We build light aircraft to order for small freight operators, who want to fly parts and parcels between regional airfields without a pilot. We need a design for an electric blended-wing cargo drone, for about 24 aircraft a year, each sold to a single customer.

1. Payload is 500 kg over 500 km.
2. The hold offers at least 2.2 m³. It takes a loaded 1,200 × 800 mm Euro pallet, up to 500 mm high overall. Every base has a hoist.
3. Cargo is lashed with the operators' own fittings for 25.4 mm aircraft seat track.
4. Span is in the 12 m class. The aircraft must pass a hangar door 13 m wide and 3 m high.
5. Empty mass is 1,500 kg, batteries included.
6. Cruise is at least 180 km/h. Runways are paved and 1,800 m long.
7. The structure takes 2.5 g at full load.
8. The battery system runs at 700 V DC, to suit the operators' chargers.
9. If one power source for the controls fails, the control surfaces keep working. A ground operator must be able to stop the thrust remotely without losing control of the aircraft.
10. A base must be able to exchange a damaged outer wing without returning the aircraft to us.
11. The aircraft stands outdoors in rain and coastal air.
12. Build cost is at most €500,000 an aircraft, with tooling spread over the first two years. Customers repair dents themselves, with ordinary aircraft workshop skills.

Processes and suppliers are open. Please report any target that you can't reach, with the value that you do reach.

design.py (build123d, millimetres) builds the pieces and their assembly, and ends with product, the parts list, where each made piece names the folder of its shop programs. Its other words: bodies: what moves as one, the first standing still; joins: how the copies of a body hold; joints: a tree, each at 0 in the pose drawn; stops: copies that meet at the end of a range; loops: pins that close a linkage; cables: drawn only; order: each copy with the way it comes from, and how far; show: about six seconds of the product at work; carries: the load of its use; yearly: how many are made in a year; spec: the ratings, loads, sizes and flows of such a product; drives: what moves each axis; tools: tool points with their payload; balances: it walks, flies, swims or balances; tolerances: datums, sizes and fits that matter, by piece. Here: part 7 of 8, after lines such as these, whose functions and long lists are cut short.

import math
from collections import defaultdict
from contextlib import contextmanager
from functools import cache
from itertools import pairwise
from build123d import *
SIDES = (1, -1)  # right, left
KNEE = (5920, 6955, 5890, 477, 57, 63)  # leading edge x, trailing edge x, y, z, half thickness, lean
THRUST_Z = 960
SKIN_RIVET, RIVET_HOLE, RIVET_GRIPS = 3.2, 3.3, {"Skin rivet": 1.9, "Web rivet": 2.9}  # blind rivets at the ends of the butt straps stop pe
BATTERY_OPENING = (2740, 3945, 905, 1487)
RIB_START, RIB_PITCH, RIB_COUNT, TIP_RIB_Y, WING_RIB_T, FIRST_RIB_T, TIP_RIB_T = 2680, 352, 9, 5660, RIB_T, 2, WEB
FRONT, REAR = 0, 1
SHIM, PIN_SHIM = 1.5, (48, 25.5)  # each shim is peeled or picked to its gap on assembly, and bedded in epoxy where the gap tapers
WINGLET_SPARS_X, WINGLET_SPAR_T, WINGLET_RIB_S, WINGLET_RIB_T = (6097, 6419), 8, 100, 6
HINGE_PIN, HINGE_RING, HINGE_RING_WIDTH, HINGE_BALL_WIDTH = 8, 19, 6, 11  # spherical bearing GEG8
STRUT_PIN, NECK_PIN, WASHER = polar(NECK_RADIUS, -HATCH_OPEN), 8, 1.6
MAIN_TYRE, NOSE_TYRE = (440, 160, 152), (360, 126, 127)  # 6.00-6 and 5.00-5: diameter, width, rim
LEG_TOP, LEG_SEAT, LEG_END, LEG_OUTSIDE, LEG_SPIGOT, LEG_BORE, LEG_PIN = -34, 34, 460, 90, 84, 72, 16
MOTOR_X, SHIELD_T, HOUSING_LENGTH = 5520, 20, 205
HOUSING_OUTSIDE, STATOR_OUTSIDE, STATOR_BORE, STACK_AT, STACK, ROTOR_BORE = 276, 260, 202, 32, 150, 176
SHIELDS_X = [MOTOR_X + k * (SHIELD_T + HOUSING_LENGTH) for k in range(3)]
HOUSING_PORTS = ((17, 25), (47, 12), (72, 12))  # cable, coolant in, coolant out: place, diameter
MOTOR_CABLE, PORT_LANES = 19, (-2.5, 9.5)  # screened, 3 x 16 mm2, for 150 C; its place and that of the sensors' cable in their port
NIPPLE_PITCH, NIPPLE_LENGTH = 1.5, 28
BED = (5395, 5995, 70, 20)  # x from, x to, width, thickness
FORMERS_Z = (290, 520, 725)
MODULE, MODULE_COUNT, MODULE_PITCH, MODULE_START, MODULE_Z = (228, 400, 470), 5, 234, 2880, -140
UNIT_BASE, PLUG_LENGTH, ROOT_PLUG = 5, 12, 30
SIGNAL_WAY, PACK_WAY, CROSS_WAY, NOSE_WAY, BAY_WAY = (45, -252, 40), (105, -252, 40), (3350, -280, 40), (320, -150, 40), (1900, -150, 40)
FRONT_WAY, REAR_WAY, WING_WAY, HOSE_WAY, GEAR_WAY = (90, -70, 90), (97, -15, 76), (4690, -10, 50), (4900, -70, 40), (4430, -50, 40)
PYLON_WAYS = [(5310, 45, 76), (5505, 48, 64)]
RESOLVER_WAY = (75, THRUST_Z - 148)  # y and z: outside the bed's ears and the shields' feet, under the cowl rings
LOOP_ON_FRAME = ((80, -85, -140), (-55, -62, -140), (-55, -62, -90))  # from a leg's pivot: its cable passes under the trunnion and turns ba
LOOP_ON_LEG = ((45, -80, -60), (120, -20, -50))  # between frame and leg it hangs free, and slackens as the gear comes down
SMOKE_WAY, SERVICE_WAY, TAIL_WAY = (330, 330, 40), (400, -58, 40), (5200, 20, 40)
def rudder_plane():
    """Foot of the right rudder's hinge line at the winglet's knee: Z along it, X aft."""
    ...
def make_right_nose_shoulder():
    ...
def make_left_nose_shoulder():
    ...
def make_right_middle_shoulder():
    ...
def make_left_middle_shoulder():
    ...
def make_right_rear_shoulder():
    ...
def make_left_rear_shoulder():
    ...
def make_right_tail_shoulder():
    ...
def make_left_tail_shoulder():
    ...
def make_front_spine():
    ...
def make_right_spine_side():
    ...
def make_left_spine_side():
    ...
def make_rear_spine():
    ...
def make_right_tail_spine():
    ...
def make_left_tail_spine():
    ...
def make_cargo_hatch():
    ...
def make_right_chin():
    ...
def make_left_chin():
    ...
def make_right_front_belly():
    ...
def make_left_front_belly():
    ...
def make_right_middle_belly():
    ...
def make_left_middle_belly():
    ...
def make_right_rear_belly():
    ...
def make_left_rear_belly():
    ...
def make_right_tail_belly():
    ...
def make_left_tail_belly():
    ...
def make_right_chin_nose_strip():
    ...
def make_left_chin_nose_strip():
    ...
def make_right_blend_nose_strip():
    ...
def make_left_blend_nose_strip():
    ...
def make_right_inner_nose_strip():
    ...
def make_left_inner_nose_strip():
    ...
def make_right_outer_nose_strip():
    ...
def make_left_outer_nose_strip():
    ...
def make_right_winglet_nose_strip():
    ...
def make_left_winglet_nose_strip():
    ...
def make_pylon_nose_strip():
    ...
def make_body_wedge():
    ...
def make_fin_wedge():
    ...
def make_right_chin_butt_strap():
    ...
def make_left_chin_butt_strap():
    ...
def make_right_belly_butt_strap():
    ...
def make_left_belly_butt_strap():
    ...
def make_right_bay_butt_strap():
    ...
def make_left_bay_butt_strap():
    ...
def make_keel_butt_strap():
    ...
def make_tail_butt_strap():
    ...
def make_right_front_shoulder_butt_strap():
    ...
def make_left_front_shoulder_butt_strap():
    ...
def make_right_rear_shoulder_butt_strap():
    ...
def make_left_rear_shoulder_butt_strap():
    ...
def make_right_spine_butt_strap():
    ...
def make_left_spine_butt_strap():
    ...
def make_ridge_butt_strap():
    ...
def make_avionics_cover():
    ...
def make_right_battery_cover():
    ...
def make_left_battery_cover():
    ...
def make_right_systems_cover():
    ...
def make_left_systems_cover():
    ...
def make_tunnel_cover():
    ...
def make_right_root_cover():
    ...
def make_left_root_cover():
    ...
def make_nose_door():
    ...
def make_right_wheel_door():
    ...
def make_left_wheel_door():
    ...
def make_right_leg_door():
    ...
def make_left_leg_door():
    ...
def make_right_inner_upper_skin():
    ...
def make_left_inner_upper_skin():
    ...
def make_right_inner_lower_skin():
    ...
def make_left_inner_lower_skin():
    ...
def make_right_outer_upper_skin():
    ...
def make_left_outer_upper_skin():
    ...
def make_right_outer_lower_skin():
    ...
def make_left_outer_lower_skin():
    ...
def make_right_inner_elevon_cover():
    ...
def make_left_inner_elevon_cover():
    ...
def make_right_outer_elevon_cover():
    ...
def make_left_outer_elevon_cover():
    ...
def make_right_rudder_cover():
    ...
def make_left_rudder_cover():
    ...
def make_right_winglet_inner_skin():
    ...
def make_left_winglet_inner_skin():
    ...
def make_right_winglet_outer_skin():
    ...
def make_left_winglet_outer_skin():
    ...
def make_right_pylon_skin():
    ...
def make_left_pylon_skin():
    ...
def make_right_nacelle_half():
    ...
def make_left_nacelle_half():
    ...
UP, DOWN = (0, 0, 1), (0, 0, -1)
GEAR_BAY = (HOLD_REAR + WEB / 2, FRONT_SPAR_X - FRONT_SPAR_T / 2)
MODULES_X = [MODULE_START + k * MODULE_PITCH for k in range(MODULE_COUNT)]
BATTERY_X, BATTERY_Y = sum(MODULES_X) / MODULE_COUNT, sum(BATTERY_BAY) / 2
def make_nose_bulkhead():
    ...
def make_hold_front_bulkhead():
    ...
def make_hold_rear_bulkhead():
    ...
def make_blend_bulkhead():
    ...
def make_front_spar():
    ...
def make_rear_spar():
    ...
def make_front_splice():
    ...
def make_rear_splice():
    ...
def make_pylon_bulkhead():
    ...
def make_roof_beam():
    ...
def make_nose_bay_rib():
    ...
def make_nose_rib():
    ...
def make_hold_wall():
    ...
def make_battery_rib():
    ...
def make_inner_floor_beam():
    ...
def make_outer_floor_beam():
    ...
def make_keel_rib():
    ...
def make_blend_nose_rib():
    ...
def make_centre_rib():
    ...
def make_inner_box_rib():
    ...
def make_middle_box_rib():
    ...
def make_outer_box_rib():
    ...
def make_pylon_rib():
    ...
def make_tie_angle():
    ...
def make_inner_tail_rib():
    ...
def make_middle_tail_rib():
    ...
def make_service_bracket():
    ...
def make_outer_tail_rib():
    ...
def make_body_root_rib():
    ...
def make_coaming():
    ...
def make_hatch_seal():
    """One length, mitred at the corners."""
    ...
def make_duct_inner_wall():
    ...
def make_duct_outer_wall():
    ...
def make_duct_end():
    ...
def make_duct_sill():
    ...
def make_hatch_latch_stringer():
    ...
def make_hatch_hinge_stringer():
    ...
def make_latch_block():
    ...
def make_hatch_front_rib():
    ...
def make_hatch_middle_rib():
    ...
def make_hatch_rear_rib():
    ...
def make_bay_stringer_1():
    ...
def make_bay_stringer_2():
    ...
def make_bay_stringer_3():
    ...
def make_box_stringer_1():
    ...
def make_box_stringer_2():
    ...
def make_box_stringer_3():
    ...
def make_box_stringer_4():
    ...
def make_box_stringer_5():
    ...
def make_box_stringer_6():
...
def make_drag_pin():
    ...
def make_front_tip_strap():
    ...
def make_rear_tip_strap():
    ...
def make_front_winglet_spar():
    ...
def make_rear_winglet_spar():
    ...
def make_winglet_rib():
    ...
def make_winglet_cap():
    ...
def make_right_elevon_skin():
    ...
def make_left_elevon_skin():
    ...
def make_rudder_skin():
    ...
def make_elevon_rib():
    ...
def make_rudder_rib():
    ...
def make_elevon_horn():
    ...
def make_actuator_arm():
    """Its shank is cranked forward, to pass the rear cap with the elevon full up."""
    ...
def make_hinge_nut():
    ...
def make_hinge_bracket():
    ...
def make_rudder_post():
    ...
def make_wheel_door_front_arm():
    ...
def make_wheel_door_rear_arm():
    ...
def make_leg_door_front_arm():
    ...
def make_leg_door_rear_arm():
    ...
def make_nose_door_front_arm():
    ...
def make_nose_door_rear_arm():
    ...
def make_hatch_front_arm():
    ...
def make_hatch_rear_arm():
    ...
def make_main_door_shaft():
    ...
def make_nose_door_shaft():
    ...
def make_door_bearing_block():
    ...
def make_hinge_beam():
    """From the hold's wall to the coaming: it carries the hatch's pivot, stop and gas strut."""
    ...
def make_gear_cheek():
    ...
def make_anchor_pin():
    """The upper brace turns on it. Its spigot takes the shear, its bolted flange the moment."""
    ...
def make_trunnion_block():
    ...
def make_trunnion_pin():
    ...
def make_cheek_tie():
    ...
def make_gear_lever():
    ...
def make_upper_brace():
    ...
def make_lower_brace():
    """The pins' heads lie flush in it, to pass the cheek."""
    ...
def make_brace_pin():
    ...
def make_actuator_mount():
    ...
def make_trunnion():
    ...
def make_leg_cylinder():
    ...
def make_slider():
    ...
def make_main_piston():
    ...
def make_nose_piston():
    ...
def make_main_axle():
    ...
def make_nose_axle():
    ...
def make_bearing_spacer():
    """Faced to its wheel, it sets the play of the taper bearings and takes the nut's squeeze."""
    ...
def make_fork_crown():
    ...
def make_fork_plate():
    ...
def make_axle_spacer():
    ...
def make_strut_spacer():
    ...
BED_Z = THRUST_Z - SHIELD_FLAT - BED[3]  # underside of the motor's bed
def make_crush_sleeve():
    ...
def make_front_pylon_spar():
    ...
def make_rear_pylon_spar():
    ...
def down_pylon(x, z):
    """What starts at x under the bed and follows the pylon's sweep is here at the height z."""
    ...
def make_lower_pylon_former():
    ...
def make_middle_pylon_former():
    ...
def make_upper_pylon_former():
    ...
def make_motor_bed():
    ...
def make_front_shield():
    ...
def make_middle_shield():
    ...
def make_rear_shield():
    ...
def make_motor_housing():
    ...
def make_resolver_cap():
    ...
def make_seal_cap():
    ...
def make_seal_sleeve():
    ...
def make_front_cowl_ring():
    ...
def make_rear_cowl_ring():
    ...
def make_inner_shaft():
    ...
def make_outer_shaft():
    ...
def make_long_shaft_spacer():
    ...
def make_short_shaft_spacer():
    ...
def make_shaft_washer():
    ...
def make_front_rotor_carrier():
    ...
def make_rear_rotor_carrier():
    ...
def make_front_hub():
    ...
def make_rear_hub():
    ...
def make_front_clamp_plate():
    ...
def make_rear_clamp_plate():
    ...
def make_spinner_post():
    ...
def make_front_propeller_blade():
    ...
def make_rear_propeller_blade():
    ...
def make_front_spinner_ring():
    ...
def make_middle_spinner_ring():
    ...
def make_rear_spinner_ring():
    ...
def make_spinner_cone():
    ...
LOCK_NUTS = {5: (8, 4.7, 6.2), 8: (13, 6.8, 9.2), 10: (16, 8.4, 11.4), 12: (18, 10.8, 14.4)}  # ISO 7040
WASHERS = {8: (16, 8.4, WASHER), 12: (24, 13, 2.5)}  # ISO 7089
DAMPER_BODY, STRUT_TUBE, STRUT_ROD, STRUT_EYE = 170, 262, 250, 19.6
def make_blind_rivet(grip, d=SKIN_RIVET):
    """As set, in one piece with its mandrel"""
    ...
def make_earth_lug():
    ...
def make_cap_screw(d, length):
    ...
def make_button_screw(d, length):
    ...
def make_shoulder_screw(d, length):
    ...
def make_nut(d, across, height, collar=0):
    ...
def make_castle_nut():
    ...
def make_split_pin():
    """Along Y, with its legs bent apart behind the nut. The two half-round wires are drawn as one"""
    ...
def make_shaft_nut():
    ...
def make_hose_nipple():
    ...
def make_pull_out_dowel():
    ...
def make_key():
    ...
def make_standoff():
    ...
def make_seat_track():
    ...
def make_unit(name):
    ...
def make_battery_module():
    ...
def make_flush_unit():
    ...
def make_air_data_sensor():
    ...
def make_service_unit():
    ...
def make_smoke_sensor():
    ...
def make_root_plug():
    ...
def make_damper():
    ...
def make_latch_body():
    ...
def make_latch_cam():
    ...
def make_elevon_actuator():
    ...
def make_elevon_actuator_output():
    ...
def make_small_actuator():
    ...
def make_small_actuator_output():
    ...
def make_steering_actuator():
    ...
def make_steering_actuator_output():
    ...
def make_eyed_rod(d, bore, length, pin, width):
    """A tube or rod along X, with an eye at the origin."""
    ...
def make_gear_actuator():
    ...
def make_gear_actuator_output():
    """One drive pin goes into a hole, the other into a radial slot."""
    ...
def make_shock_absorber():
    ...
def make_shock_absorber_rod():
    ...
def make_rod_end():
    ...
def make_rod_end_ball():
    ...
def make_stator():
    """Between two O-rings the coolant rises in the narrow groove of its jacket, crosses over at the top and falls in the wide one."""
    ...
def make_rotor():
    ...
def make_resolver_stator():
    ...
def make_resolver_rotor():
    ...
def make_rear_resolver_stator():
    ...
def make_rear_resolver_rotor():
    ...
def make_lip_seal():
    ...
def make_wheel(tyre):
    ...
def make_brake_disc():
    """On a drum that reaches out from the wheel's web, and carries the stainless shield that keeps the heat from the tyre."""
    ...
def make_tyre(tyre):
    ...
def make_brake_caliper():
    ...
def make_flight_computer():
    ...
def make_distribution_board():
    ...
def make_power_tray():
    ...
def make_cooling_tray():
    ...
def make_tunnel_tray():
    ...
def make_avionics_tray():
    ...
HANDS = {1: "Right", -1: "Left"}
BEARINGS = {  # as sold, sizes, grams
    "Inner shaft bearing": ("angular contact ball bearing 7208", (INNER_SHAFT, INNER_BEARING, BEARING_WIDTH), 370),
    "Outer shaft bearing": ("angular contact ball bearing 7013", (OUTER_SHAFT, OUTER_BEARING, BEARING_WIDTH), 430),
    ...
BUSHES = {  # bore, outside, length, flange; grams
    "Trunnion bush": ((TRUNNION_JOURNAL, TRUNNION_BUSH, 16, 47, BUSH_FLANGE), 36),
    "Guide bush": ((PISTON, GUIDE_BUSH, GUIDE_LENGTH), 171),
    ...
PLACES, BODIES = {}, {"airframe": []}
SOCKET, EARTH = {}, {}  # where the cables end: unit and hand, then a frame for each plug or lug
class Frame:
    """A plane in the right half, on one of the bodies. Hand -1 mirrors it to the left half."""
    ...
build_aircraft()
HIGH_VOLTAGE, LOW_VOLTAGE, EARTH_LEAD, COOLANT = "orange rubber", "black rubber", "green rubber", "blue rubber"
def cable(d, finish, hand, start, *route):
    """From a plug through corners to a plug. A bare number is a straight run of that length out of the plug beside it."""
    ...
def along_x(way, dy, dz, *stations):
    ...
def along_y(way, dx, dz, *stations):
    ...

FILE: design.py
def wire_power(hand):
    junction = [SOCKET["Junction box", 0][4 * row + column] for row in range(3) for column in ((2, 3) if hand > 0 else (1, 0))]
    inverter, converter, board, pump, radiator, standby = (SOCKET[name, hand] for name in ("Inverter", "Converter", "Distribution board", "Coolant pump", "Radiator", "Standby battery"))
    modules = [SOCKET["Module", hand, k] for k in range(MODULE_COUNT)]
    plug, disconnect = SOCKET["Service plug", hand], SOCKET["Pack disconnect", hand]
    forward = lambda x, y: along_x((y, MODULE_Z - 85), 0, 0, x, BATTERY_OPENING[0] - 30)
    to_the_tunnel = lambda dx, dz: (*forward(CROSS_WAY[0] - 60, 1070 + 2 * dx + 3 * dz)[::-1], *along_y(CROSS_WAY, dx, dz, 1010, PACK_WAY[0] + dx), *along_x(PACK_WAY, dx, dz, 3900, 4020))
    for k in (0, 2, 3):
        cable(12, HIGH_VOLTAGE, hand, modules[k][1], 55, 55, modules[k + 1][0])
    for pole, y in ((modules[1][1], 1160), (modules[2][0], 1135)):  # the fused service plug parts the string into 280 and 420 V
        cable(12, HIGH_VOLTAGE, hand, pole, 73, *forward(pole.point().X - 80, y), 70, plug)
    for pole, y, end in ((modules[0][0], BATTERY_Y, disconnect[1]), (modules[-1][1], 1260, disconnect[0])):
        cable(12, HIGH_VOLTAGE, hand, pole, 73, *forward(pole.point().X - 80, y), 120, end)
    for start, way, end in ((disconnect[4], -1, junction[0]), (disconnect[3], 1, junction[1])):
        cable(12, HIGH_VOLTAGE, hand, start, 60, *to_the_tunnel(8 * way, 0), 220, end)
    cable(5, LOW_VOLTAGE, hand, plug, 50, 45, disconnect[2])
    cable(6, LOW_VOLTAGE, hand, disconnect[2], 30, *to_the_tunnel(0, -11), 200, junction[2])
    from_the_port = SOCKET["Charge port", hand], 65, *along_y(TAIL_WAY, 0, 0, 900, 580), *along_x(SERVICE_WAY, 0, 0, TAIL_WAY[0], 4960)
    cable(18, HIGH_VOLTAGE, hand, *from_the_port, *along_x(FRONT_WAY, 0, 3, 4600, 4420), 80, junction[3])

    # the cell monitors report to the battery manager in the pack disconnect, which releases the contactors and the charger
    for k, (one, next_one) in enumerate(zip(modules, modules[1:])):
        cable(5, LOW_VOLTAGE, hand, one[2], 30, (MODULES_X[k] + MODULE_PITCH / 2, BATTERY_Y - 60, MODULE_Z - 42), 30, next_one[2])
    cable(5, LOW_VOLTAGE, hand, modules[0][2], 45, *along_x((BATTERY_Y - 40, MODULE_Z - 57), 0, 0, MODULES_X[0] - 40, BATTERY_OPENING[0]), 100, disconnect[2])
    cable(5, LOW_VOLTAGE, hand, disconnect[2], 75, *to_the_tunnel(0, 11), *along_x(FRONT_WAY, -30, 12, 4420, 4540), 90, board["MANAGER"])
    cable(20, HIGH_VOLTAGE, hand, junction[4], 80, *along_x(FRONT_WAY, -20, -12, 4460, 4560), 100, inverter[0])
    cable(9, HIGH_VOLTAGE, hand, junction[5], 90, *along_x(FRONT_WAY, 5, -28, 4460, 4560), 130, converter[0])
    cable(6, LOW_VOLTAGE, hand, junction[2], 40, *along_x(FRONT_WAY, -15, 28, 4460, 4550), 150, board["CONTACTORS"])
    cable(10, LOW_VOLTAGE, hand, converter[1], 45, 115, board["CONVERTER"])
    cable(10, LOW_VOLTAGE, hand, standby[1], 45, 105, board["BATTERY"])
    cable(5, LOW_VOLTAGE, hand, junction[2], 40, *along_x(FRONT_WAY, -5, 36, 4440, 4540), 40, standby[0])  # the ground key works the master relay
    cable(6, LOW_VOLTAGE, hand, inverter[2], 30, 120, board["INVERTER"])
    cable(6, LOW_VOLTAGE, hand, board["PUMP"], 105, *along_y(WING_WAY, -7, 12, 620, 1200), 30, pump[0])
    cable(6, LOW_VOLTAGE, hand, board["FAN"], 95, *along_y(WING_WAY, 7, 12, 620, 700), 40, radiator[0])

    # the right inverter feeds the front motor, the left one the rear motor
    motor = FRONT if hand > 0 else REAR

    def up_pylon(port, dx, dz, shift=0):
        x = SHIELDS_X[motor] + SHIELD_T + HOUSING_PORTS[port][0] + shift
        mouth = Frame().at((x, 0, THRUST_Z - (HOUSING_OUTSIDE / 2 + NIPPLE_LENGTH if port else STATOR_OUTSIDE / 2 - 6)), DOWN)
        foot = FORMERS_Z[0] - 20
        return *along_x(REAR_WAY, dx, dz, 4990, 5110), *along_y(PYLON_WAYS[motor], dx, dz, 125, 0), (down_pylon(x, foot + 12), 0, foot), (x, 0, BED_Z - 14), mouth

    wide_sweep = *along_x(REAR_WAY, -16, 0, 5015, 5090), *along_y(PYLON_WAYS[motor], -36, 0, 115)
    cable(MOTOR_CABLE, HIGH_VOLTAGE, hand, inverter[1], 90, *wide_sweep, *up_pylon(0, -14, 0, PORT_LANES[0])[3:])
    cable(5, LOW_VOLTAGE, hand, inverter[2], 30, *up_pylon(0, 6, 20, PORT_LANES[1]))
    resolver, mouth = SOCKET["Resolver", motor], up_pylon(0, 0, 0, PORT_LANES[1])[-1]
    start, end = resolver.up(14).point().X, mouth.point().X
    under_the_bed = [(end, y, BED_Z - 6) for y in (BED[2] / 2 + 4, 0)]
    cable(4, LOW_VOLTAGE, hand, resolver, 14, *along_x(RESOLVER_WAY, 0, 0, start, end), *under_the_bed, mouth)
    cable(12, COOLANT, hand, inverter[3], 60, *up_pylon(1, 14, 10))
    cable(12, COOLANT, hand, radiator[2], 60, *along_y(HOSE_WAY, 0, 0, 729, 300), *up_pylon(2, 14, -12))
    cable(12, COOLANT, hand, radiator[1], 60, *along_y(WING_WAY, 10, -65, 729, 1200), 70, pump[2])
    cable(12, COOLANT, hand, pump[1], 60, *along_y(WING_WAY, -9, -6, 1150, 600), 70, inverter[4])


def wire_earth(hand):
    cases = EARTH["Inverter", hand][0], EARTH["Converter", hand][0], EARTH["Junction box", 0][hand < 0]
    for start, end in (*zip(cases, EARTH["Front spar", hand]), (EARTH["Pack disconnect", hand][0], EARTH["Battery rail", hand]), EARTH["Wing", hand]):
        cable(7, EARTH_LEAD, hand, start, 10, start.at((35, 0, 16)), end.at((35, 0, 16)), 10, end)


def wire_wing(hand):
    side, (inboard, outboard) = HANDS[hand].lower(), SOCKET["Root", hand]
    for name, d, dx, dz in (("INNER_ELEVON", 8, 12, 0), ("OUTER_ELEVON", 8, 6, -11), ("RUDDER", 6, 1, 1)):
        cable(d, LOW_VOLTAGE, hand, SOCKET["Distribution board", hand][name], 122, *along_y(WING_WAY, dx, dz, 610, 2100), 300, inboard)
    for name, ribs, shift in (("inner elevon", 3, 9), ("outer elevon", 7, 0)):
        lane = [harness_point(y) + (shift, 0, 0) for y in (RIBS_Y[1] - 100, RIBS_Y[ribs - 1] + 40)]
        cable(8, LOW_VOLTAGE, hand, outboard, 40, *lane, 50, SOCKET[f"{side} {name}"])
    lane = [harness_point(y) + (-8, 0, 0) for y in (RIBS_Y[1] - 100, TIP_RIB_Y + 30)]
    hole = rudder_plane().offset(85).origin
    cable(6, LOW_VOLTAGE, hand, outboard, 40, *lane, (6330, *KNEE[2:4]), *((WINGLET_SPARS_X[1] + x, hole.Y, hole.Z) for x in (-50, 20)), 30, SOCKET[f"{side} rudder"])


def down_the_leg(name, hand, y, end, *feed):
    gear = SOCKET[name, "leg"]
    loop = [*map(Frame(gear.plane, hand).at, LOOP_ON_FRAME), *map(gear.at, LOOP_ON_LEG)]
    cable(6, LOW_VOLTAGE, hand, *feed, *loop, gear.at((LEG_END, y, -50)), 35, end)


def wire_gear(hand):
    side, feed = HANDS[hand].lower(), SOCKET["Distribution board", hand]["MAIN_GEAR"]
    wall = GEAR_BAY[1] - 12, GEAR_WAY[1]
    cable(8, LOW_VOLTAGE, hand, feed, 165, *along_x(FRONT_WAY, 18, 18, 4560, GEAR_WAY[0] + 5), *along_y(GEAR_WAY, 5, -3, 190), *along_y(wall, 0, 0, 240, 790), (4380, 880, -50), 58, SOCKET[side])
    door, next_door = SOCKET[f"{side} wheel door"], SOCKET[f"{side} leg door"]
    cable(6, LOW_VOLTAGE, hand, feed, 155, *along_x(FRONT_WAY, 5, 28, 4550, GEAR_WAY[0] - 6), *along_y(GEAR_WAY, -6, 5, 192), 90, door)
    cable(6, LOW_VOLTAGE, hand, door, 60, *along_y((GEAR_BAY[0] + 6, -60), 0, 0, 260, 1340), 40, next_door)
    brake = SOCKET["Distribution board", hand]["BRAKE"], 145, *along_x(FRONT_WAY, 20, 30, 4550, GEAR_WAY[0] - 5), *along_y(GEAR_WAY, -5, -8, 190), *along_y(wall, 0, -10, 240, 790)
    down_the_leg(side, hand, -20, SOCKET["Brake", hand], *brake, (4380, 880, -60))


def wire_nose(hand):
    board, computer, radio = (SOCKET[name, hand] for name in ("Distribution board", "Flight computer", "Radio"))
    under_floor = lambda dy, dz: along_x(SIGNAL_WAY, dy, dz, 4030, 2010)
    outboard = lambda dx, dz: along_y(BAY_WAY, dx, dz, 180, NOSE_WAY[0] + dx)
    forward = lambda dy, dz: along_x(NOSE_WAY, dy, dz, 600, 440)
    cable(8, LOW_VOLTAGE, hand, board["AVIONICS"], 185, *along_x(FRONT_WAY, 28, -10, 4560, 4420), *under_floor(-8, 0), *outboard(8, 0), *forward(8, 0), 90, computer[0])
    antenna = SOCKET["Satellite antenna", hand], 40, (4445, 200, 330), *along_y(GEAR_WAY, 4, 8, 200, 120)
    cable(5, LOW_VOLTAGE, hand, *antenna, *under_floor(0, 10), *outboard(0, 10), *forward(0, 10), 70, computer[2])
    cable(5, LOW_VOLTAGE, hand, SOCKET["Link antenna", hand], 80, *forward(-10, 0), 50, radio[0])
    for name, dy in (("Radar altimeter", -5), ("Air data sensor", 5)):
        cable(5, LOW_VOLTAGE, hand, SOCKET[name, hand], 50, *forward(dy, -11), 75 + dy, computer[3])
    cable(5, LOW_VOLTAGE, hand, radio[1], 25, 65, computer[1])
    middle = SOCKET["Flight computer", 0]
    cable(5, LOW_VOLTAGE, hand, computer[0], 40, 40, middle[0 if hand > 0 else 4])
    cable(5, LOW_VOLTAGE, hand, SOCKET["Beacon", hand], 90, *forward(-1, 0), 60, SOCKET["Transponder", 0][1] if hand > 0 else computer[3])
    feed = board["NOSE_GEAR"], 175, *along_x(FRONT_WAY, 28, 3, 4560, 4420), *under_floor(8, 0)
    if hand > 0:
        cable(5, LOW_VOLTAGE, hand, SOCKET["Transponder", 0][0], 25, 55, middle[3])
        cable(5, LOW_VOLTAGE, hand, radio[1], 35, 85, middle[1])
        cable(8, LOW_VOLTAGE, hand, *feed, (1800, 240, -110), (1200, 240, -110), (1080, 150, -100), 60, SOCKET["nose"])
        cable(6, LOW_VOLTAGE, hand, SOCKET["nose"], 70, (900, 130, -100), (760, 130, -140), 60, SOCKET["nose door"])
        down_the_leg("nose", hand, 30, SOCKET["Steering"], SOCKET["nose"], 40)
    else:
        cable(5, LOW_VOLTAGE, hand, computer[2], 50, 50, middle[2])
        cable(5, LOW_VOLTAGE, hand, *feed, *outboard(-8, -6), *along_x(SMOKE_WAY, 0, 0, 2020, 2140), 35, SOCKET["Smoke"])


# Supply rails
# 700 V, 125 A peak, right and left, apart from each other and from the frame: five modules in series, with the service plug and its
#   200 A fuse between the second and the third, to the pack disconnect in the same bay (160 A fuse, a contactor in each pole,
#   precharge). No lead leaves the bay ahead of it. Each channel of the junction box has three fused branches: the inverter (150 A,
#   behind its drive contactor, which is open while charging), the converter (6 A), and the charge port (150 A, behind a contactor
#   in each pole, which only a charger's pilot closes).
#   Each inverter drives one motor (90 A, 130 A peak) by a cable of 3 x 16 mm2 up the pylon; its resolver's lead joins the Hall and winding
#   sensors' 5 mm cable at the housing. A 5 mm bus leads the five cell monitors to that pack's battery manager, which opens the contactors
#   and stops the charger on a high, low or hot cell, and reports the charge on the data buses.
# 28 V, 50 A, right and left: converter, and standby battery behind its fuse and master relay, to that side's distribution board.
#   Its fused outputs (BOARD_PORTS), each a multi-core cable with both leads and the two data buses, are: avionics (flight
#   computers, and from their own fuses radios, receivers, transponder, beacon, camera, altimeter, air data; the middle computer
#   takes both sides through diodes); nose gear (actuator and its brake, steering, door) or smoke sensor; main gear (actuator and
#   its brake, two doors); wheel brake; each elevon (12 A peak) and the rudder, on pins of their own in the root plug; inverter
#   logic; battery manager; pump; fan; contactor coils. Every actuator has its own driver, and an encoder or end switches.
# Earth: the front spar is the main earth, and the bolted cleats and riveted clips carry it on. Each 700 V case has a lead to it or to its
#   battery rail; a charge port's earth contact has a core to the junction box's case. Each wing's skins reach it by their second
#   rib, its lead to the tongue, and the root pins. An insulation monitor in each channel warns in flight, and opens the pack on the ground.
# Stop: the remote stop is a command that opens the drive contactors; a lost link or computer doesn't. The motors lose their power,
#   the control surfaces keep theirs. Each side's ground key, service plug and interlock lie in series with its coils, and with the
#   key out its master relay is open too, so nothing outside the battery bay is live or drains.
for half in SIDES:
    for wire in (wire_power, wire_earth, wire_wing, wire_gear, wire_nose):
        wire(half)


def placed(name, piece):
    return [place * piece for place in PLACES[name]]


if __name__ == "__main__":
    assembly = Compound(
        children=[
            *placed("Right nose shoulder", make_right_nose_shoulder()),  # Right nose shoulder
            *placed("Left nose shoulder", make_left_nose_shoulder()),  # Left nose shoulder
            *placed("Right middle shoulder", make_right_middle_shoulder()),  # Right middle shoulder
            *placed("Left middle shoulder", make_left_middle_shoulder()),  # Left middle shoulder
            *placed("Right rear shoulder", make_right_rear_shoulder()),  # Right rear shoulder
            *placed("Left rear shoulder", make_left_rear_shoulder()),  # Left rear shoulder
            *placed("Right tail shoulder", make_right_tail_shoulder()),  # Right tail shoulder
            *placed("Left tail shoulder", make_left_tail_shoulder()),  # Left tail shoulder
            *placed("Front spine", make_front_spine()),  # Front spine
            *placed("Right spine side", make_right_spine_side()),  # Right spine side
            *placed("Left spine side", make_left_spine_side()),  # Left spine side
            *placed("Rear spine", make_rear_spine()),  # Rear spine
            *placed("Right tail spine", make_right_tail_spine()),  # Right tail spine
            *placed("Left tail spine", make_left_tail_spine()),  # Left tail spine
            *placed("Cargo hatch", make_cargo_hatch()),  # Cargo hatch
            *placed("Right chin", make_right_chin()),  # Right chin
            *placed("Left chin", make_left_chin()),  # Left chin
            *placed("Right front belly", make_right_front_belly()),  # Right front belly
            *placed("Left front belly", make_left_front_belly()),  # Left front belly
            *placed("Right middle belly", make_right_middle_belly()),  # Right middle belly
            *placed("Left middle belly", make_left_middle_belly()),  # Left middle belly
            *placed("Right rear belly", make_right_rear_belly()),  # Right rear belly
            *placed("Left rear belly", make_left_rear_belly()),  # Left rear belly
            *placed("Right tail belly", make_right_tail_belly()),  # Right tail belly
            *placed("Left tail belly", make_left_tail_belly()),  # Left tail belly
            *placed("Avionics cover", make_avionics_cover()),  # Avionics cover
            *placed("Right battery cover", make_right_battery_cover()),  # Right battery cover
            *placed("Left battery cover", make_left_battery_cover()),  # Left battery cover
            *placed("Right systems cover", make_right_systems_cover()),  # Right systems cover
            *placed("Left systems cover", make_left_systems_cover()),  # Left systems cover
            *placed("Tunnel cover", make_tunnel_cover()),  # Tunnel cover
            *placed("Right root cover", make_right_root_cover()),  # Right root cover
            *placed("Left root cover", make_left_root_cover()),  # Left root cover
            *placed("Nose door", make_nose_door()),  # Nose door
            *placed("Right wheel door", make_right_wheel_door()),  # Right wheel door
            *placed("Left wheel door", make_left_wheel_door()),  # Left wheel door
            *placed("Right leg door", make_right_leg_door()),  # Right leg door
            *placed("Left leg door", make_left_leg_door()),  # Left leg door
            *placed("Right inner upper skin", make_right_inner_upper_skin()),  # Right inner upper skin
            *placed("Left inner upper skin", make_left_inner_upper_skin()),  # Left inner upper skin
            *placed("Right inner lower skin", make_right_inner_lower_skin()),  # Right inner lower skin
            *placed("Left inner lower skin", make_left_inner_lower_skin()),  # Left inner lower skin
            *placed("Right outer upper skin", make_right_outer_upper_skin()),  # Right outer upper skin
            *placed("Left outer upper skin", make_left_outer_upper_skin()),  # Left outer upper skin
            *placed("Right outer lower skin", make_right_outer_lower_skin()),  # Right outer lower skin
            *placed("Left outer lower skin", make_left_outer_lower_skin()),  # Left outer lower skin
            *placed("Right inner elevon cover", make_right_inner_elevon_cover()),  # Right inner elevon cover
            *placed("Left inner elevon cover", make_left_inner_elevon_cover()),  # Left inner elevon cover
            *placed("Right outer elevon cover", make_right_outer_elevon_cover()),  # Right outer elevon cover
            *placed("Left outer elevon cover", make_left_outer_elevon_cover()),  # Left outer elevon cover
            *placed("Right rudder cover", make_right_rudder_cover()),  # Right rudder cover
            *placed("Left rudder cover", make_left_rudder_cover()),  # Left rudder cover
            *placed("Right winglet inner skin", make_right_winglet_inner_skin()),  # Right winglet inner skin
            *placed("Left winglet inner skin", make_left_winglet_inner_skin()),  # Left winglet inner skin
            *placed("Right winglet outer skin", make_right_winglet_outer_skin()),  # Right winglet outer skin
            *placed("Left winglet outer skin", make_left_winglet_outer_skin()),  # Left winglet outer skin
            *placed("Right chin nose strip", make_right_chin_nose_strip()),  # Right chin nose strip
            *placed("Left chin nose strip", make_left_chin_nose_strip()),  # Left chin nose strip
            *placed("Right blend nose strip", make_right_blend_nose_strip()),  # Right blend nose strip
            *placed("Left blend nose strip", make_left_blend_nose_strip()),  # Left blend nose strip
            *placed("Right inner nose strip", make_right_inner_nose_strip()),  # Right inner nose strip
            *placed("Left inner nose strip", make_left_inner_nose_strip()),  # Left inner nose strip
            *placed("Right outer nose strip", make_right_outer_nose_strip()),  # Right outer nose strip
            *placed("Left outer nose strip", make_left_outer_nose_strip()),  # Left outer nose strip
            *placed("Right chin butt strap", make_right_chin_butt_strap()),  # Right chin butt strap
            *placed("Left chin butt strap", make_left_chin_butt_strap()),  # Left chin butt strap
            *placed("Right belly butt strap", make_right_belly_butt_strap()),  # Right belly butt strap
            *placed("Left belly butt strap", make_left_belly_butt_strap()),  # Left belly butt strap
            *placed("Right bay butt strap", make_right_bay_butt_strap()),  # Right bay butt strap
            *placed("Left bay butt strap", make_left_bay_butt_strap()),  # Left bay butt strap
            *placed("Keel butt strap", make_keel_butt_strap()),  # Keel butt strap
            *placed("Tail butt strap", make_tail_butt_strap()),  # Tail butt strap
            *placed("Right front shoulder butt strap", make_right_front_shoulder_butt_strap()),  # Right front shoulder butt strap
            *placed("Left front shoulder butt strap", make_left_front_shoulder_butt_strap()),  # Left front shoulder butt strap
            *placed("Right rear shoulder butt strap", make_right_rear_shoulder_butt_strap()),  # Right rear shoulder butt strap
            *placed("Left rear shoulder butt strap", make_left_rear_shoulder_butt_strap()),  # Left rear shoulder butt strap
            *placed("Right spine butt strap", make_right_spine_butt_strap()),  # Right spine butt strap
            *placed("Left spine butt strap", make_left_spine_butt_strap()),  # Left spine butt strap
            *placed("Ridge butt strap", make_ridge_butt_strap()),  # Ridge butt strap
            *placed("Right pylon skin", make_right_pylon_skin()),  # Right pylon skin
            *placed("Left pylon skin", make_left_pylon_skin()),  # Left pylon skin
            *placed("Right nacelle half", make_right_nacelle_half()),  # Right nacelle half
            *placed("Left nacelle half", make_left_nacelle_half()),  # Left nacelle half
            *placed("Right elevon skin", make_right_elevon_skin()),  # Right elevon skin
            *placed("Left elevon skin", make_left_elevon_skin()),  # Left elevon skin
            *placed("Rudder skin", make_rudder_skin()),  # Rudder skin
            *placed("Front spinner ring", make_front_spinner_ring()),  # Front spinner ring
            *placed("Middle spinner ring", make_middle_spinner_ring()),  # Middle spinner ring
            *placed("Rear spinner ring", make_rear_spinner_ring()),  # Rear spinner ring
            *placed("Spinner cone", make_spinner_cone()),  # Spinner cone
            *placed("Front propeller blade", make_front_propeller_blade()),  # Front propeller blade
            *placed("Rear propeller blade", make_rear_propeller_blade()),  # Rear propeller blade
            *placed("Front hub", make_front_hub()),  # Front hub
            *placed("Rear hub", make_rear_hub()),  # Rear hub
            *placed("Front clamp plate", make_front_clamp_plate()),  # Front clamp plate
            *placed("Rear clamp plate", make_rear_clamp_plate()),  # Rear clamp plate
            *placed("Winglet cap", make_winglet_cap()),  # Winglet cap
            *placed("Elevon rib", make_elevon_rib()),  # Elevon rib
            *placed("Rudder rib", make_rudder_rib()),  # Rudder rib
            *placed("Elevon horn", make_elevon_horn()),  # Elevon horn
            *placed("Actuator arm", make_actuator_arm()),  # Actuator arm
            *placed("Nose bulkhead", make_nose_bulkhead()),  # Nose bulkhead
            *placed("Hold front bulkhead", make_hold_front_bulkhead()),  # Hold front bulkhead
            *placed("Hold rear bulkhead", make_hold_rear_bulkhead()),  # Hold rear bulkhead
            *placed("Blend bulkhead", make_blend_bulkhead()),  # Blend bulkhead
            *placed("Front spar", make_front_spar()),  # Front spar
            *placed("Rear spar", make_rear_spar()),  # Rear spar
            *placed("Pylon bulkhead", make_pylon_bulkhead()),  # Pylon bulkhead
            *placed("Roof beam", make_roof_beam()),  # Roof beam
            *placed("Nose bay rib", make_nose_bay_rib()),  # Nose bay rib
            *placed("Nose rib", make_nose_rib()),  # Nose rib
            *placed("Hold wall", make_hold_wall()),  # Hold wall
            *placed("Battery rib", make_battery_rib()),  # Battery rib
            *placed("Inner floor beam", make_inner_floor_beam()),  # Inner floor beam
            *placed("Outer floor beam", make_outer_floor_beam()),  # Outer floor beam
            *placed("Keel rib", make_keel_rib()),  # Keel rib
            *placed("Blend nose rib", make_blend_nose_rib()),  # Blend nose rib
            *placed("Centre rib", make_centre_rib()),  # Centre rib
            *placed("Inner box rib", make_inner_box_rib()),  # Inner box rib
            *placed("Middle box rib", make_middle_box_rib()),  # Middle box rib
            *placed("Outer box rib", make_outer_box_rib()),  # Outer box rib
            *placed("Pylon rib", make_pylon_rib()),  # Pylon rib
            *placed("Inner tail rib", make_inner_tail_rib()),  # Inner tail rib
            *placed("Middle tail rib", make_middle_tail_rib()),  # Middle tail rib
            *placed("Outer tail rib", make_outer_tail_rib()),  # Outer tail rib
            *placed("Body root rib", make_body_root_rib()),  # Body root rib
            *placed("Coaming", make_coaming()),  # Coaming
            *placed("Duct inner wall", make_duct_inner_wall()),  # Duct inner wall
            *placed("Duct outer wall", make_duct_outer_wall()),  # Duct outer wall
            *placed("Duct end", make_duct_end()),  # Duct end
            *placed("Duct sill", make_duct_sill()),  # Duct sill
            *placed("Door stringer", make_door_stringer()),  # Door stringer
            *placed("Hatch latch stringer", make_hatch_latch_stringer()),  # Hatch latch stringer
            *placed("Hatch hinge stringer", make_hatch_hinge_stringer()),  # Hatch hinge stringer
            *placed("Hatch front rib", make_hatch_front_rib()),  # Hatch front rib
            *placed("Hatch middle rib", make_hatch_middle_rib()),  # Hatch middle rib
            *placed("Hatch rear rib", make_hatch_rear_rib()),  # Hatch rear rib
            *placed("Power tray", make_power_tray()),  # Power tray
            *placed("Cooling tray", make_cooling_tray()),  # Cooling tray
            *placed("Tunnel tray", make_tunnel_tray()),  # Tunnel tray
            *placed("Avionics tray", make_avionics_tray()),  # Avionics tray
            *placed("Wing rib 1", make_wing_rib_1()),  # Wing rib 1
            *placed("Wing rib 2", make_wing_rib_2()),  # Wing rib 2
            *placed("Wing rib 3", make_wing_rib_3()),  # Wing rib 3
            *placed("Wing rib 4", make_wing_rib_4()),  # Wing rib 4

            *placed("Wing rib 5", make_wing_rib_5()),  # Wing rib 5
            *placed("Wing rib 6", make_wing_rib_6()),  # Wing rib 6
            *placed("Wing rib 7", make_wing_rib_7()),  # Wing rib 7
            *placed("Wing rib 8", make_wing_rib_8()),  # Wing rib 8
            *placed("Wing rib 9", make_wing_rib_9()),  # Wing rib 9
            *placed("Wing rib 10", make_wing_rib_10()),  # Wing rib 10
            *placed("Front splice", make_front_splice()),  # Front splice
            *placed("Rear splice", make_rear_splice()),  # Rear splice
            *placed("Cover tab", make_cover_tab()),  # Cover tab
            *placed("Front tongue", make_front_tongue()),  # Front tongue
            *placed("Rear tongue", make_rear_tongue()),  # Rear tongue
            *placed("Front inner web", make_front_inner_web()),  # Front inner web
            *placed("Front outer web", make_front_outer_web()),  # Front outer web
            *placed("Rear inner web", make_rear_inner_web()),  # Rear inner web
            *placed("Rear outer web", make_rear_outer_web()),  # Rear outer web
            *placed("Web splice", make_web_splice()),  # Web splice
            *placed("Front winglet spar", make_front_winglet_spar()),  # Front winglet spar
            *placed("Rear winglet spar", make_rear_winglet_spar()),  # Rear winglet spar
            *placed("Winglet rib", make_winglet_rib()),  # Winglet rib
            *placed("Hinge bracket", make_hinge_bracket()),  # Hinge bracket
            *placed("Wheel door front arm", make_wheel_door_front_arm()),  # Wheel door front arm
            *placed("Wheel door rear arm", make_wheel_door_rear_arm()),  # Wheel door rear arm
            *placed("Leg door front arm", make_leg_door_front_arm()),  # Leg door front arm
            *placed("Leg door rear arm", make_leg_door_rear_arm()),  # Leg door rear arm
            *placed("Nose door front arm", make_nose_door_front_arm()),  # Nose door front arm
            *placed("Nose door rear arm", make_nose_door_rear_arm()),  # Nose door rear arm
            *placed("Hatch front arm", make_hatch_front_arm()),  # Hatch front arm
            *placed("Hatch rear arm", make_hatch_rear_arm()),  # Hatch rear arm
            *placed("Door bearing block", make_door_bearing_block()),  # Door bearing block
            *placed("Hinge beam", make_hinge_beam()),  # Hinge beam
            *placed("Latch block", make_latch_block()),  # Latch block
            *placed("Gear cheek", make_gear_cheek()),  # Gear cheek
            *placed("Trunnion block", make_trunnion_block()),  # Trunnion block
            *placed("Gear lever", make_gear_lever()),  # Gear lever
            *placed("Upper brace", make_upper_brace()),  # Upper brace
            *placed("Lower brace", make_lower_brace()),  # Lower brace
            *placed("Actuator mount", make_actuator_mount()),  # Actuator mount
            *placed("Trunnion", make_trunnion()),  # Trunnion
            *placed("Leg cylinder", make_leg_cylinder()),  # Leg cylinder
            *placed("Main piston", make_main_piston()),  # Main piston
            *placed("Nose piston", make_nose_piston()),  # Nose piston
            *placed("Fork crown", make_fork_crown()),  # Fork crown
            *placed("Fork plate", make_fork_plate()),  # Fork plate
            *placed("Lower pylon former", make_lower_pylon_former()),  # Lower pylon former
            *placed("Middle pylon former", make_middle_pylon_former()),  # Middle pylon former
            *placed("Upper pylon former", make_upper_pylon_former()),  # Upper pylon former
            *placed("Front shield", make_front_shield()),  # Front shield
            *placed("Middle shield", make_middle_shield()),  # Middle shield
            *placed("Rear shield", make_rear_shield()),  # Rear shield
            *placed("Resolver cap", make_resolver_cap()),  # Resolver cap
            *placed("Seal cap", make_seal_cap()),  # Seal cap
            *placed("Front cowl ring", make_front_cowl_ring()),  # Front cowl ring
            *placed("Rear cowl ring", make_rear_cowl_ring()),  # Rear cowl ring
            *placed("Front rotor carrier", make_front_rotor_carrier()),  # Front rotor carrier
            *placed("Rear rotor carrier", make_rear_rotor_carrier()),  # Rear rotor carrier
            *placed("Tie angle", make_tie_angle()),  # Tie angle
            *placed("Crush sleeve", make_crush_sleeve()),  # Crush sleeve
            *placed("Tongue packer", make_tongue_packer()),  # Tongue packer
            *placed("Hinge nut", make_hinge_nut()),  # Hinge nut
            *placed("Service bracket", make_service_bracket()),  # Service bracket
            *placed("Cleat", make_cleat()),  # Cleat
            *placed("Bay stringer 1", make_bay_stringer_1()),  # Bay stringer 1
            *placed("Bay stringer 2", make_bay_stringer_2()),  # Bay stringer 2
            *placed("Bay stringer 3", make_bay_stringer_3()),  # Bay stringer 3
            *placed("Body wedge", make_body_wedge()),  # Body wedge
            *placed("Box stringer 1", make_box_stringer_1()),  # Box stringer 1
            *placed("Box stringer 2", make_box_stringer_2()),  # Box stringer 2
            *placed("Box stringer 3", make_box_stringer_3()),  # Box stringer 3
            *placed("Box stringer 4", make_box_stringer_4()),  # Box stringer 4
            *placed("Box stringer 5", make_box_stringer_5()),  # Box stringer 5
            *placed("Box stringer 6", make_box_stringer_6()),  # Box stringer 6
            *placed("Clip 67", make_clip_67()),  # Clip 67
            *placed("Clip 75", make_clip_75()),  # Clip 75
            *placed("Clip 82", make_clip_82()),  # Clip 82
            *placed("Clip 88", make_clip_88()),  # Clip 88
            *placed("Fin wedge", make_fin_wedge()),  # Fin wedge
            *placed("Pylon nose strip", make_pylon_nose_strip()),  # Pylon nose strip
            *placed("Short clip", make_short_clip()),  # Short clip
            *placed("Stiffener", make_stiffener()),  # Stiffener
            *placed("Tail stringer 1", make_tail_stringer_1()),  # Tail stringer 1
            *placed("Right winglet nose strip", make_right_winglet_nose_strip()),  # Right winglet nose strip
            *placed("Left winglet nose strip", make_left_winglet_nose_strip()),  # Left winglet nose strip
            *placed("Battery rail", make_battery_rail()),  # Battery rail
            *placed("Front pylon spar", make_front_pylon_spar()),  # Front pylon spar
            *placed("Rear pylon spar", make_rear_pylon_spar()),  # Rear pylon spar
            *placed("Motor bed", make_motor_bed()),  # Motor bed
            *placed("Motor housing", make_motor_housing()),  # Motor housing
            *placed("Axle spacer", make_axle_spacer()),  # Axle spacer
            *placed("Strut spacer", make_strut_spacer()),  # Strut spacer
            *placed("Cheek tie", make_cheek_tie()),  # Cheek tie
            *placed("Front fork strap", make_front_fork_strap()),  # Front fork strap
            *placed("Rear fork strap", make_rear_fork_strap()),  # Rear fork strap
            *placed("Drag strap", make_drag_strap()),  # Drag strap
            *placed("Kink rib", make_kink_rib()),  # Kink rib
            *placed("Kink gusset", make_kink_gusset()),  # Kink gusset
            *placed("Spar shim", make_spar_shim()),  # Spar shim
            *placed("Main pin", make_main_pin()),  # Main pin
            *placed("Drag pin", make_drag_pin()),  # Drag pin
            *placed("Brace pin", make_brace_pin()),  # Brace pin
            *placed("Trunnion pin", make_trunnion_pin()),  # Trunnion pin
            *placed("Anchor pin", make_anchor_pin()),  # Anchor pin
            *placed("Main axle", make_main_axle()),  # Main axle
            *placed("Nose axle", make_nose_axle()),  # Nose axle
            *placed("Bearing spacer", make_bearing_spacer()),  # Bearing spacer
            *placed("Outer shaft", make_outer_shaft()),  # Outer shaft
            *placed("Seal sleeve", make_seal_sleeve()),  # Seal sleeve
            *placed("Long shaft spacer", make_long_shaft_spacer()),  # Long shaft spacer
            *placed("Short shaft spacer", make_short_shaft_spacer()),  # Short shaft spacer
            *placed("Shaft washer", make_shaft_washer()),  # Shaft washer
            *placed("Spinner post", make_spinner_post()),  # Spinner post
            *placed("Front cap", make_front_cap()),  # Front cap
            *placed("Rear cap", make_rear_cap()),  # Rear cap
            *placed("Stringer", make_stringer()),  # Stringer
            *placed("Front tip strap", make_front_tip_strap()),  # Front tip strap
            *placed("Rear tip strap", make_rear_tip_strap()),  # Rear tip strap
            *placed("Inner shaft", make_inner_shaft()),  # Inner shaft
            *placed("Rudder post", make_rudder_post()),  # Rudder post
            *placed("Main door shaft", make_main_door_shaft()),  # Main door shaft
            *placed("Nose door shaft", make_nose_door_shaft()),  # Nose door shaft
            *placed("Slider", make_slider()),  # Slider
            *placed("Flight computer", make_flight_computer()),  # Flight computer
            *placed("Distribution board", make_distribution_board()),  # Distribution board
            *placed("Inverter", make_unit("Inverter")),  # Inverter
            *placed("Converter", make_unit("Converter")),  # Converter
            *placed("Standby battery", make_unit("Standby battery")),  # Standby battery
            *placed("Junction box", make_unit("Junction box")),  # Junction box
            *placed("Pack disconnect", make_unit("Pack disconnect")),  # Pack disconnect
            *placed("Earth lug", make_earth_lug()),  # Earth lug
            *placed("Radiator", make_unit("Radiator")),  # Radiator
            *placed("Coolant pump", make_unit("Coolant pump")),  # Coolant pump
            *placed("Radio", make_unit("Radio")),  # Radio
            *placed("Transponder", make_unit("Transponder")),  # Transponder
            *placed("Battery module", make_battery_module()),  # Battery module
            *placed("Charge port", make_service_unit()),  # Charge port
            *placed("Service plug", make_service_unit()),  # Service plug
            *placed("Camera", make_flush_unit()),  # Camera
            *placed("Radar altimeter", make_flush_unit()),  # Radar altimeter
            *placed("Air data sensor", make_air_data_sensor()),  # Air data sensor
            *placed("Beacon", make_flush_unit()),  # Beacon
            *placed("Link antenna", make_flush_unit()),  # Link antenna
            *placed("Satellite antenna", make_flush_unit()),  # Satellite antenna
            *placed("Hatch seal", make_hatch_seal()),  # Hatch seal
            *placed("Hose nipple", make_hose_nipple()),  # Hose nipple
            *placed("Pull out dowel", make_pull_out_dowel()),  # Pull out dowel
            *placed("Smoke sensor", make_smoke_sensor()),  # Smoke sensor
            *placed("Floor panel", make_floor_panel()),  # Floor panel
            *placed("Seat track", make_seat_track()),  # Seat track
            *placed("Damper", make_damper()),  # Damper
            *placed("Standoff", make_standoff()),  # Standoff
            *placed("Root plug", make_root_plug()),  # Root plug
            *placed("Root plug nut", make_nut(ROOT_PLUG, 36, 5)),  # Root plug nut
            *placed("Latch body", make_latch_body()),  # Latch body
            *placed("Latch cam", make_latch_cam()),  # Latch cam
            *placed("Elevon actuator", make_elevon_actuator()),  # Elevon actuator
            *placed("Elevon actuator output", make_elevon_actuator_output()),  # Elevon actuator output
            *placed("Small actuator", make_small_actuator()),  # Small actuator
            *placed("Small actuator output", make_small_actuator_output()),  # Small actuator output
            *placed("Steering actuator", make_steering_actuator()),  # Steering actuator
            *placed("Steering actuator output", make_steering_actuator_output()),  # Steering actuator output
            *placed("Gear actuator", make_gear_actuator()),  # Gear actuator
            *placed("Gear actuator output", make_gear_actuator_output()),  # Gear actuator output
            *placed("Main shock absorber", make_shock_absorber()),  # Main shock absorber
            *placed("Main shock absorber rod", make_shock_absorber_rod()),  # Main shock absorber rod
            *placed("Nose shock absorber", make_shock_absorber()),  # Nose shock absorber
            *placed("Nose shock absorber rod", make_shock_absorber_rod()),  # Nose shock absorber rod
            *placed("Gas strut", make_eyed_rod(18, 8, STRUT_TUBE, NECK_PIN, STRUT_EYE)),  # Gas strut
            *placed("Gas strut rod", make_eyed_rod(8, 0, STRUT_ROD, NECK_PIN, STRUT_EYE)),  # Gas strut rod
            *placed("Rod end", make_rod_end()),  # Rod end
            *placed("Rod end ball", make_rod_end_ball()),  # Rod end ball
            *placed("Main wheel", make_wheel(MAIN_TYRE)),  # Main wheel
            *placed("Main tyre", make_tyre(MAIN_TYRE)),  # Main tyre
            *placed("Brake disc", make_brake_disc()),  # Brake disc
            *placed("Nose wheel", make_wheel(NOSE_TYRE)),  # Nose wheel
            *placed("Nose tyre", make_tyre(NOSE_TYRE)),  # Nose tyre
            *placed("Brake caliper", make_brake_caliper()),  # Brake caliper
            *placed("Stator", make_stator()),  # Stator
            *placed("Rotor", make_rotor()),  # Rotor
            *placed("Resolver stator", make_resolver_stator()),  # Resolver stator
            *placed("Resolver rotor", make_resolver_rotor()),  # Resolver rotor
            *placed("Rear resolver stator", make_rear_resolver_stator()),  # Rear resolver stator
            *placed("Rear resolver rotor", make_rear_resolver_rotor()),  # Rear resolver rotor
            *placed("Lip seal", make_lip_seal()),  # Lip seal
            *placed("Shaft nut", make_shaft_nut()),  # Shaft nut
            *placed("Key", make_key()),  # Key
            *placed("Castle nut", make_castle_nut()),  # Castle nut
            *placed("Skin rivet", make_blind_rivet(RIVET_GRIPS["Skin rivet"])),  # Skin rivet
            *placed("Web rivet", make_blind_rivet(RIVET_GRIPS["Web rivet"])),  # Web rivet
            *placed("Split pin", make_split_pin()),  # Split pin
            *placed("Pin shim", ring(*PIN_SHIM, SHIM, -SHIM / 2)),  # Pin shim
            *placed("Inner shaft bearing outer ring", make_outer_ring(*BEARINGS["Inner shaft bearing"][1])),  # Inner shaft bearing outer ring
            *placed("Inner shaft bearing inner ring", make_inner_ring(*BEARINGS["Inner shaft bearing"][1])),  # Inner shaft bearing inner ring
            *placed("Outer shaft bearing outer ring", make_outer_ring(*BEARINGS["Outer shaft bearing"][1])),  # Outer shaft bearing outer ring
            *placed("Outer shaft bearing inner ring", make_inner_ring(*BEARINGS["Outer shaft bearing"][1])),  # Outer shaft bearing inner ring
            *placed("Floating bearing outer ring", make_outer_ring(*BEARINGS["Floating bearing"][1])),  # Floating bearing outer ring
            *placed("Floating bearing inner ring", make_inner_ring(*BEARINGS["Floating bearing"][1])),  # Floating bearing inner ring
            *placed("Pilot bearing outer ring", make_outer_ring(*BEARINGS["Pilot bearing"][1])),  # Pilot bearing outer ring
            *placed("Pilot bearing inner ring", make_inner_ring(*BEARINGS["Pilot bearing"][1])),  # Pilot bearing inner ring
            *placed("Wheel bearing outer ring", make_outer_ring(*BEARINGS["Wheel bearing"][1])),  # Wheel bearing outer ring
            *placed("Wheel bearing inner ring", make_inner_ring(*BEARINGS["Wheel bearing"][1])),  # Wheel bearing inner ring
            *placed("Hinge bearing outer ring", make_outer_ring(*BEARINGS["Hinge bearing"][1], (HINGE_BALL_WIDTH - HINGE_RING_WIDTH) / 2)),  # Hinge bearing outer ring
            *placed("Hinge bearing inner ring", make_inner_ring(*BEARINGS["Hinge bearing"][1])),  # Hinge bearing inner ring
            *placed("Trunnion bush", make_bush(*BUSHES["Trunnion bush"][0])),  # Trunnion bush
            *placed("Guide bush", make_bush(*BUSHES["Guide bush"][0])),  # Guide bush
            *placed("Brace bush", make_bush(*BUSHES["Brace bush"][0])),  # Brace bush
            *placed("Link bush", make_bush(*BUSHES["Link bush"][0])),  # Link bush
            *placed("Small bush", make_bush(*BUSHES["Small bush"][0])),  # Small bush
            *placed("Cap screw M16x35", make_cap_screw(16, 35)),  # Cap screw M16x35
            *placed("Cap screw M12x30", make_cap_screw(12, 30)),  # Cap screw M12x30
            *placed("Shoulder screw 16x30", make_shoulder_screw(16, 30)),  # Shoulder screw 16x30
            *placed("Washer M12", ring(*WASHERS[12])),  # Washer M12
            *placed("Lock nut M12", make_nut(12, *LOCK_NUTS[12])),  # Lock nut M12
            *placed("Cap screw M10x30", make_cap_screw(10, 30)),  # Cap screw M10x30
            *placed("Lock nut M10", make_nut(10, *LOCK_NUTS[10])),  # Lock nut M10
            *placed("Grommet 40x3", make_grommet(40, 3)),  # Grommet 40x3
            *placed("Grommet 40x1.5", make_grommet(40, 1.5)),  # Grommet 40x1.5
            *placed("Grommet 50x1.5", make_grommet(50, 1.5)),  # Grommet 50x1.5
            *placed("Cap screw M10x100", make_cap_screw(10, 100)),  # Cap screw M10x100
            *placed("Button screw M6x16", make_button_screw(6, 16)),  # Button screw M6x16
            *placed("Cap screw M6x16", make_cap_screw(6, 16)),  # Cap screw M6x16
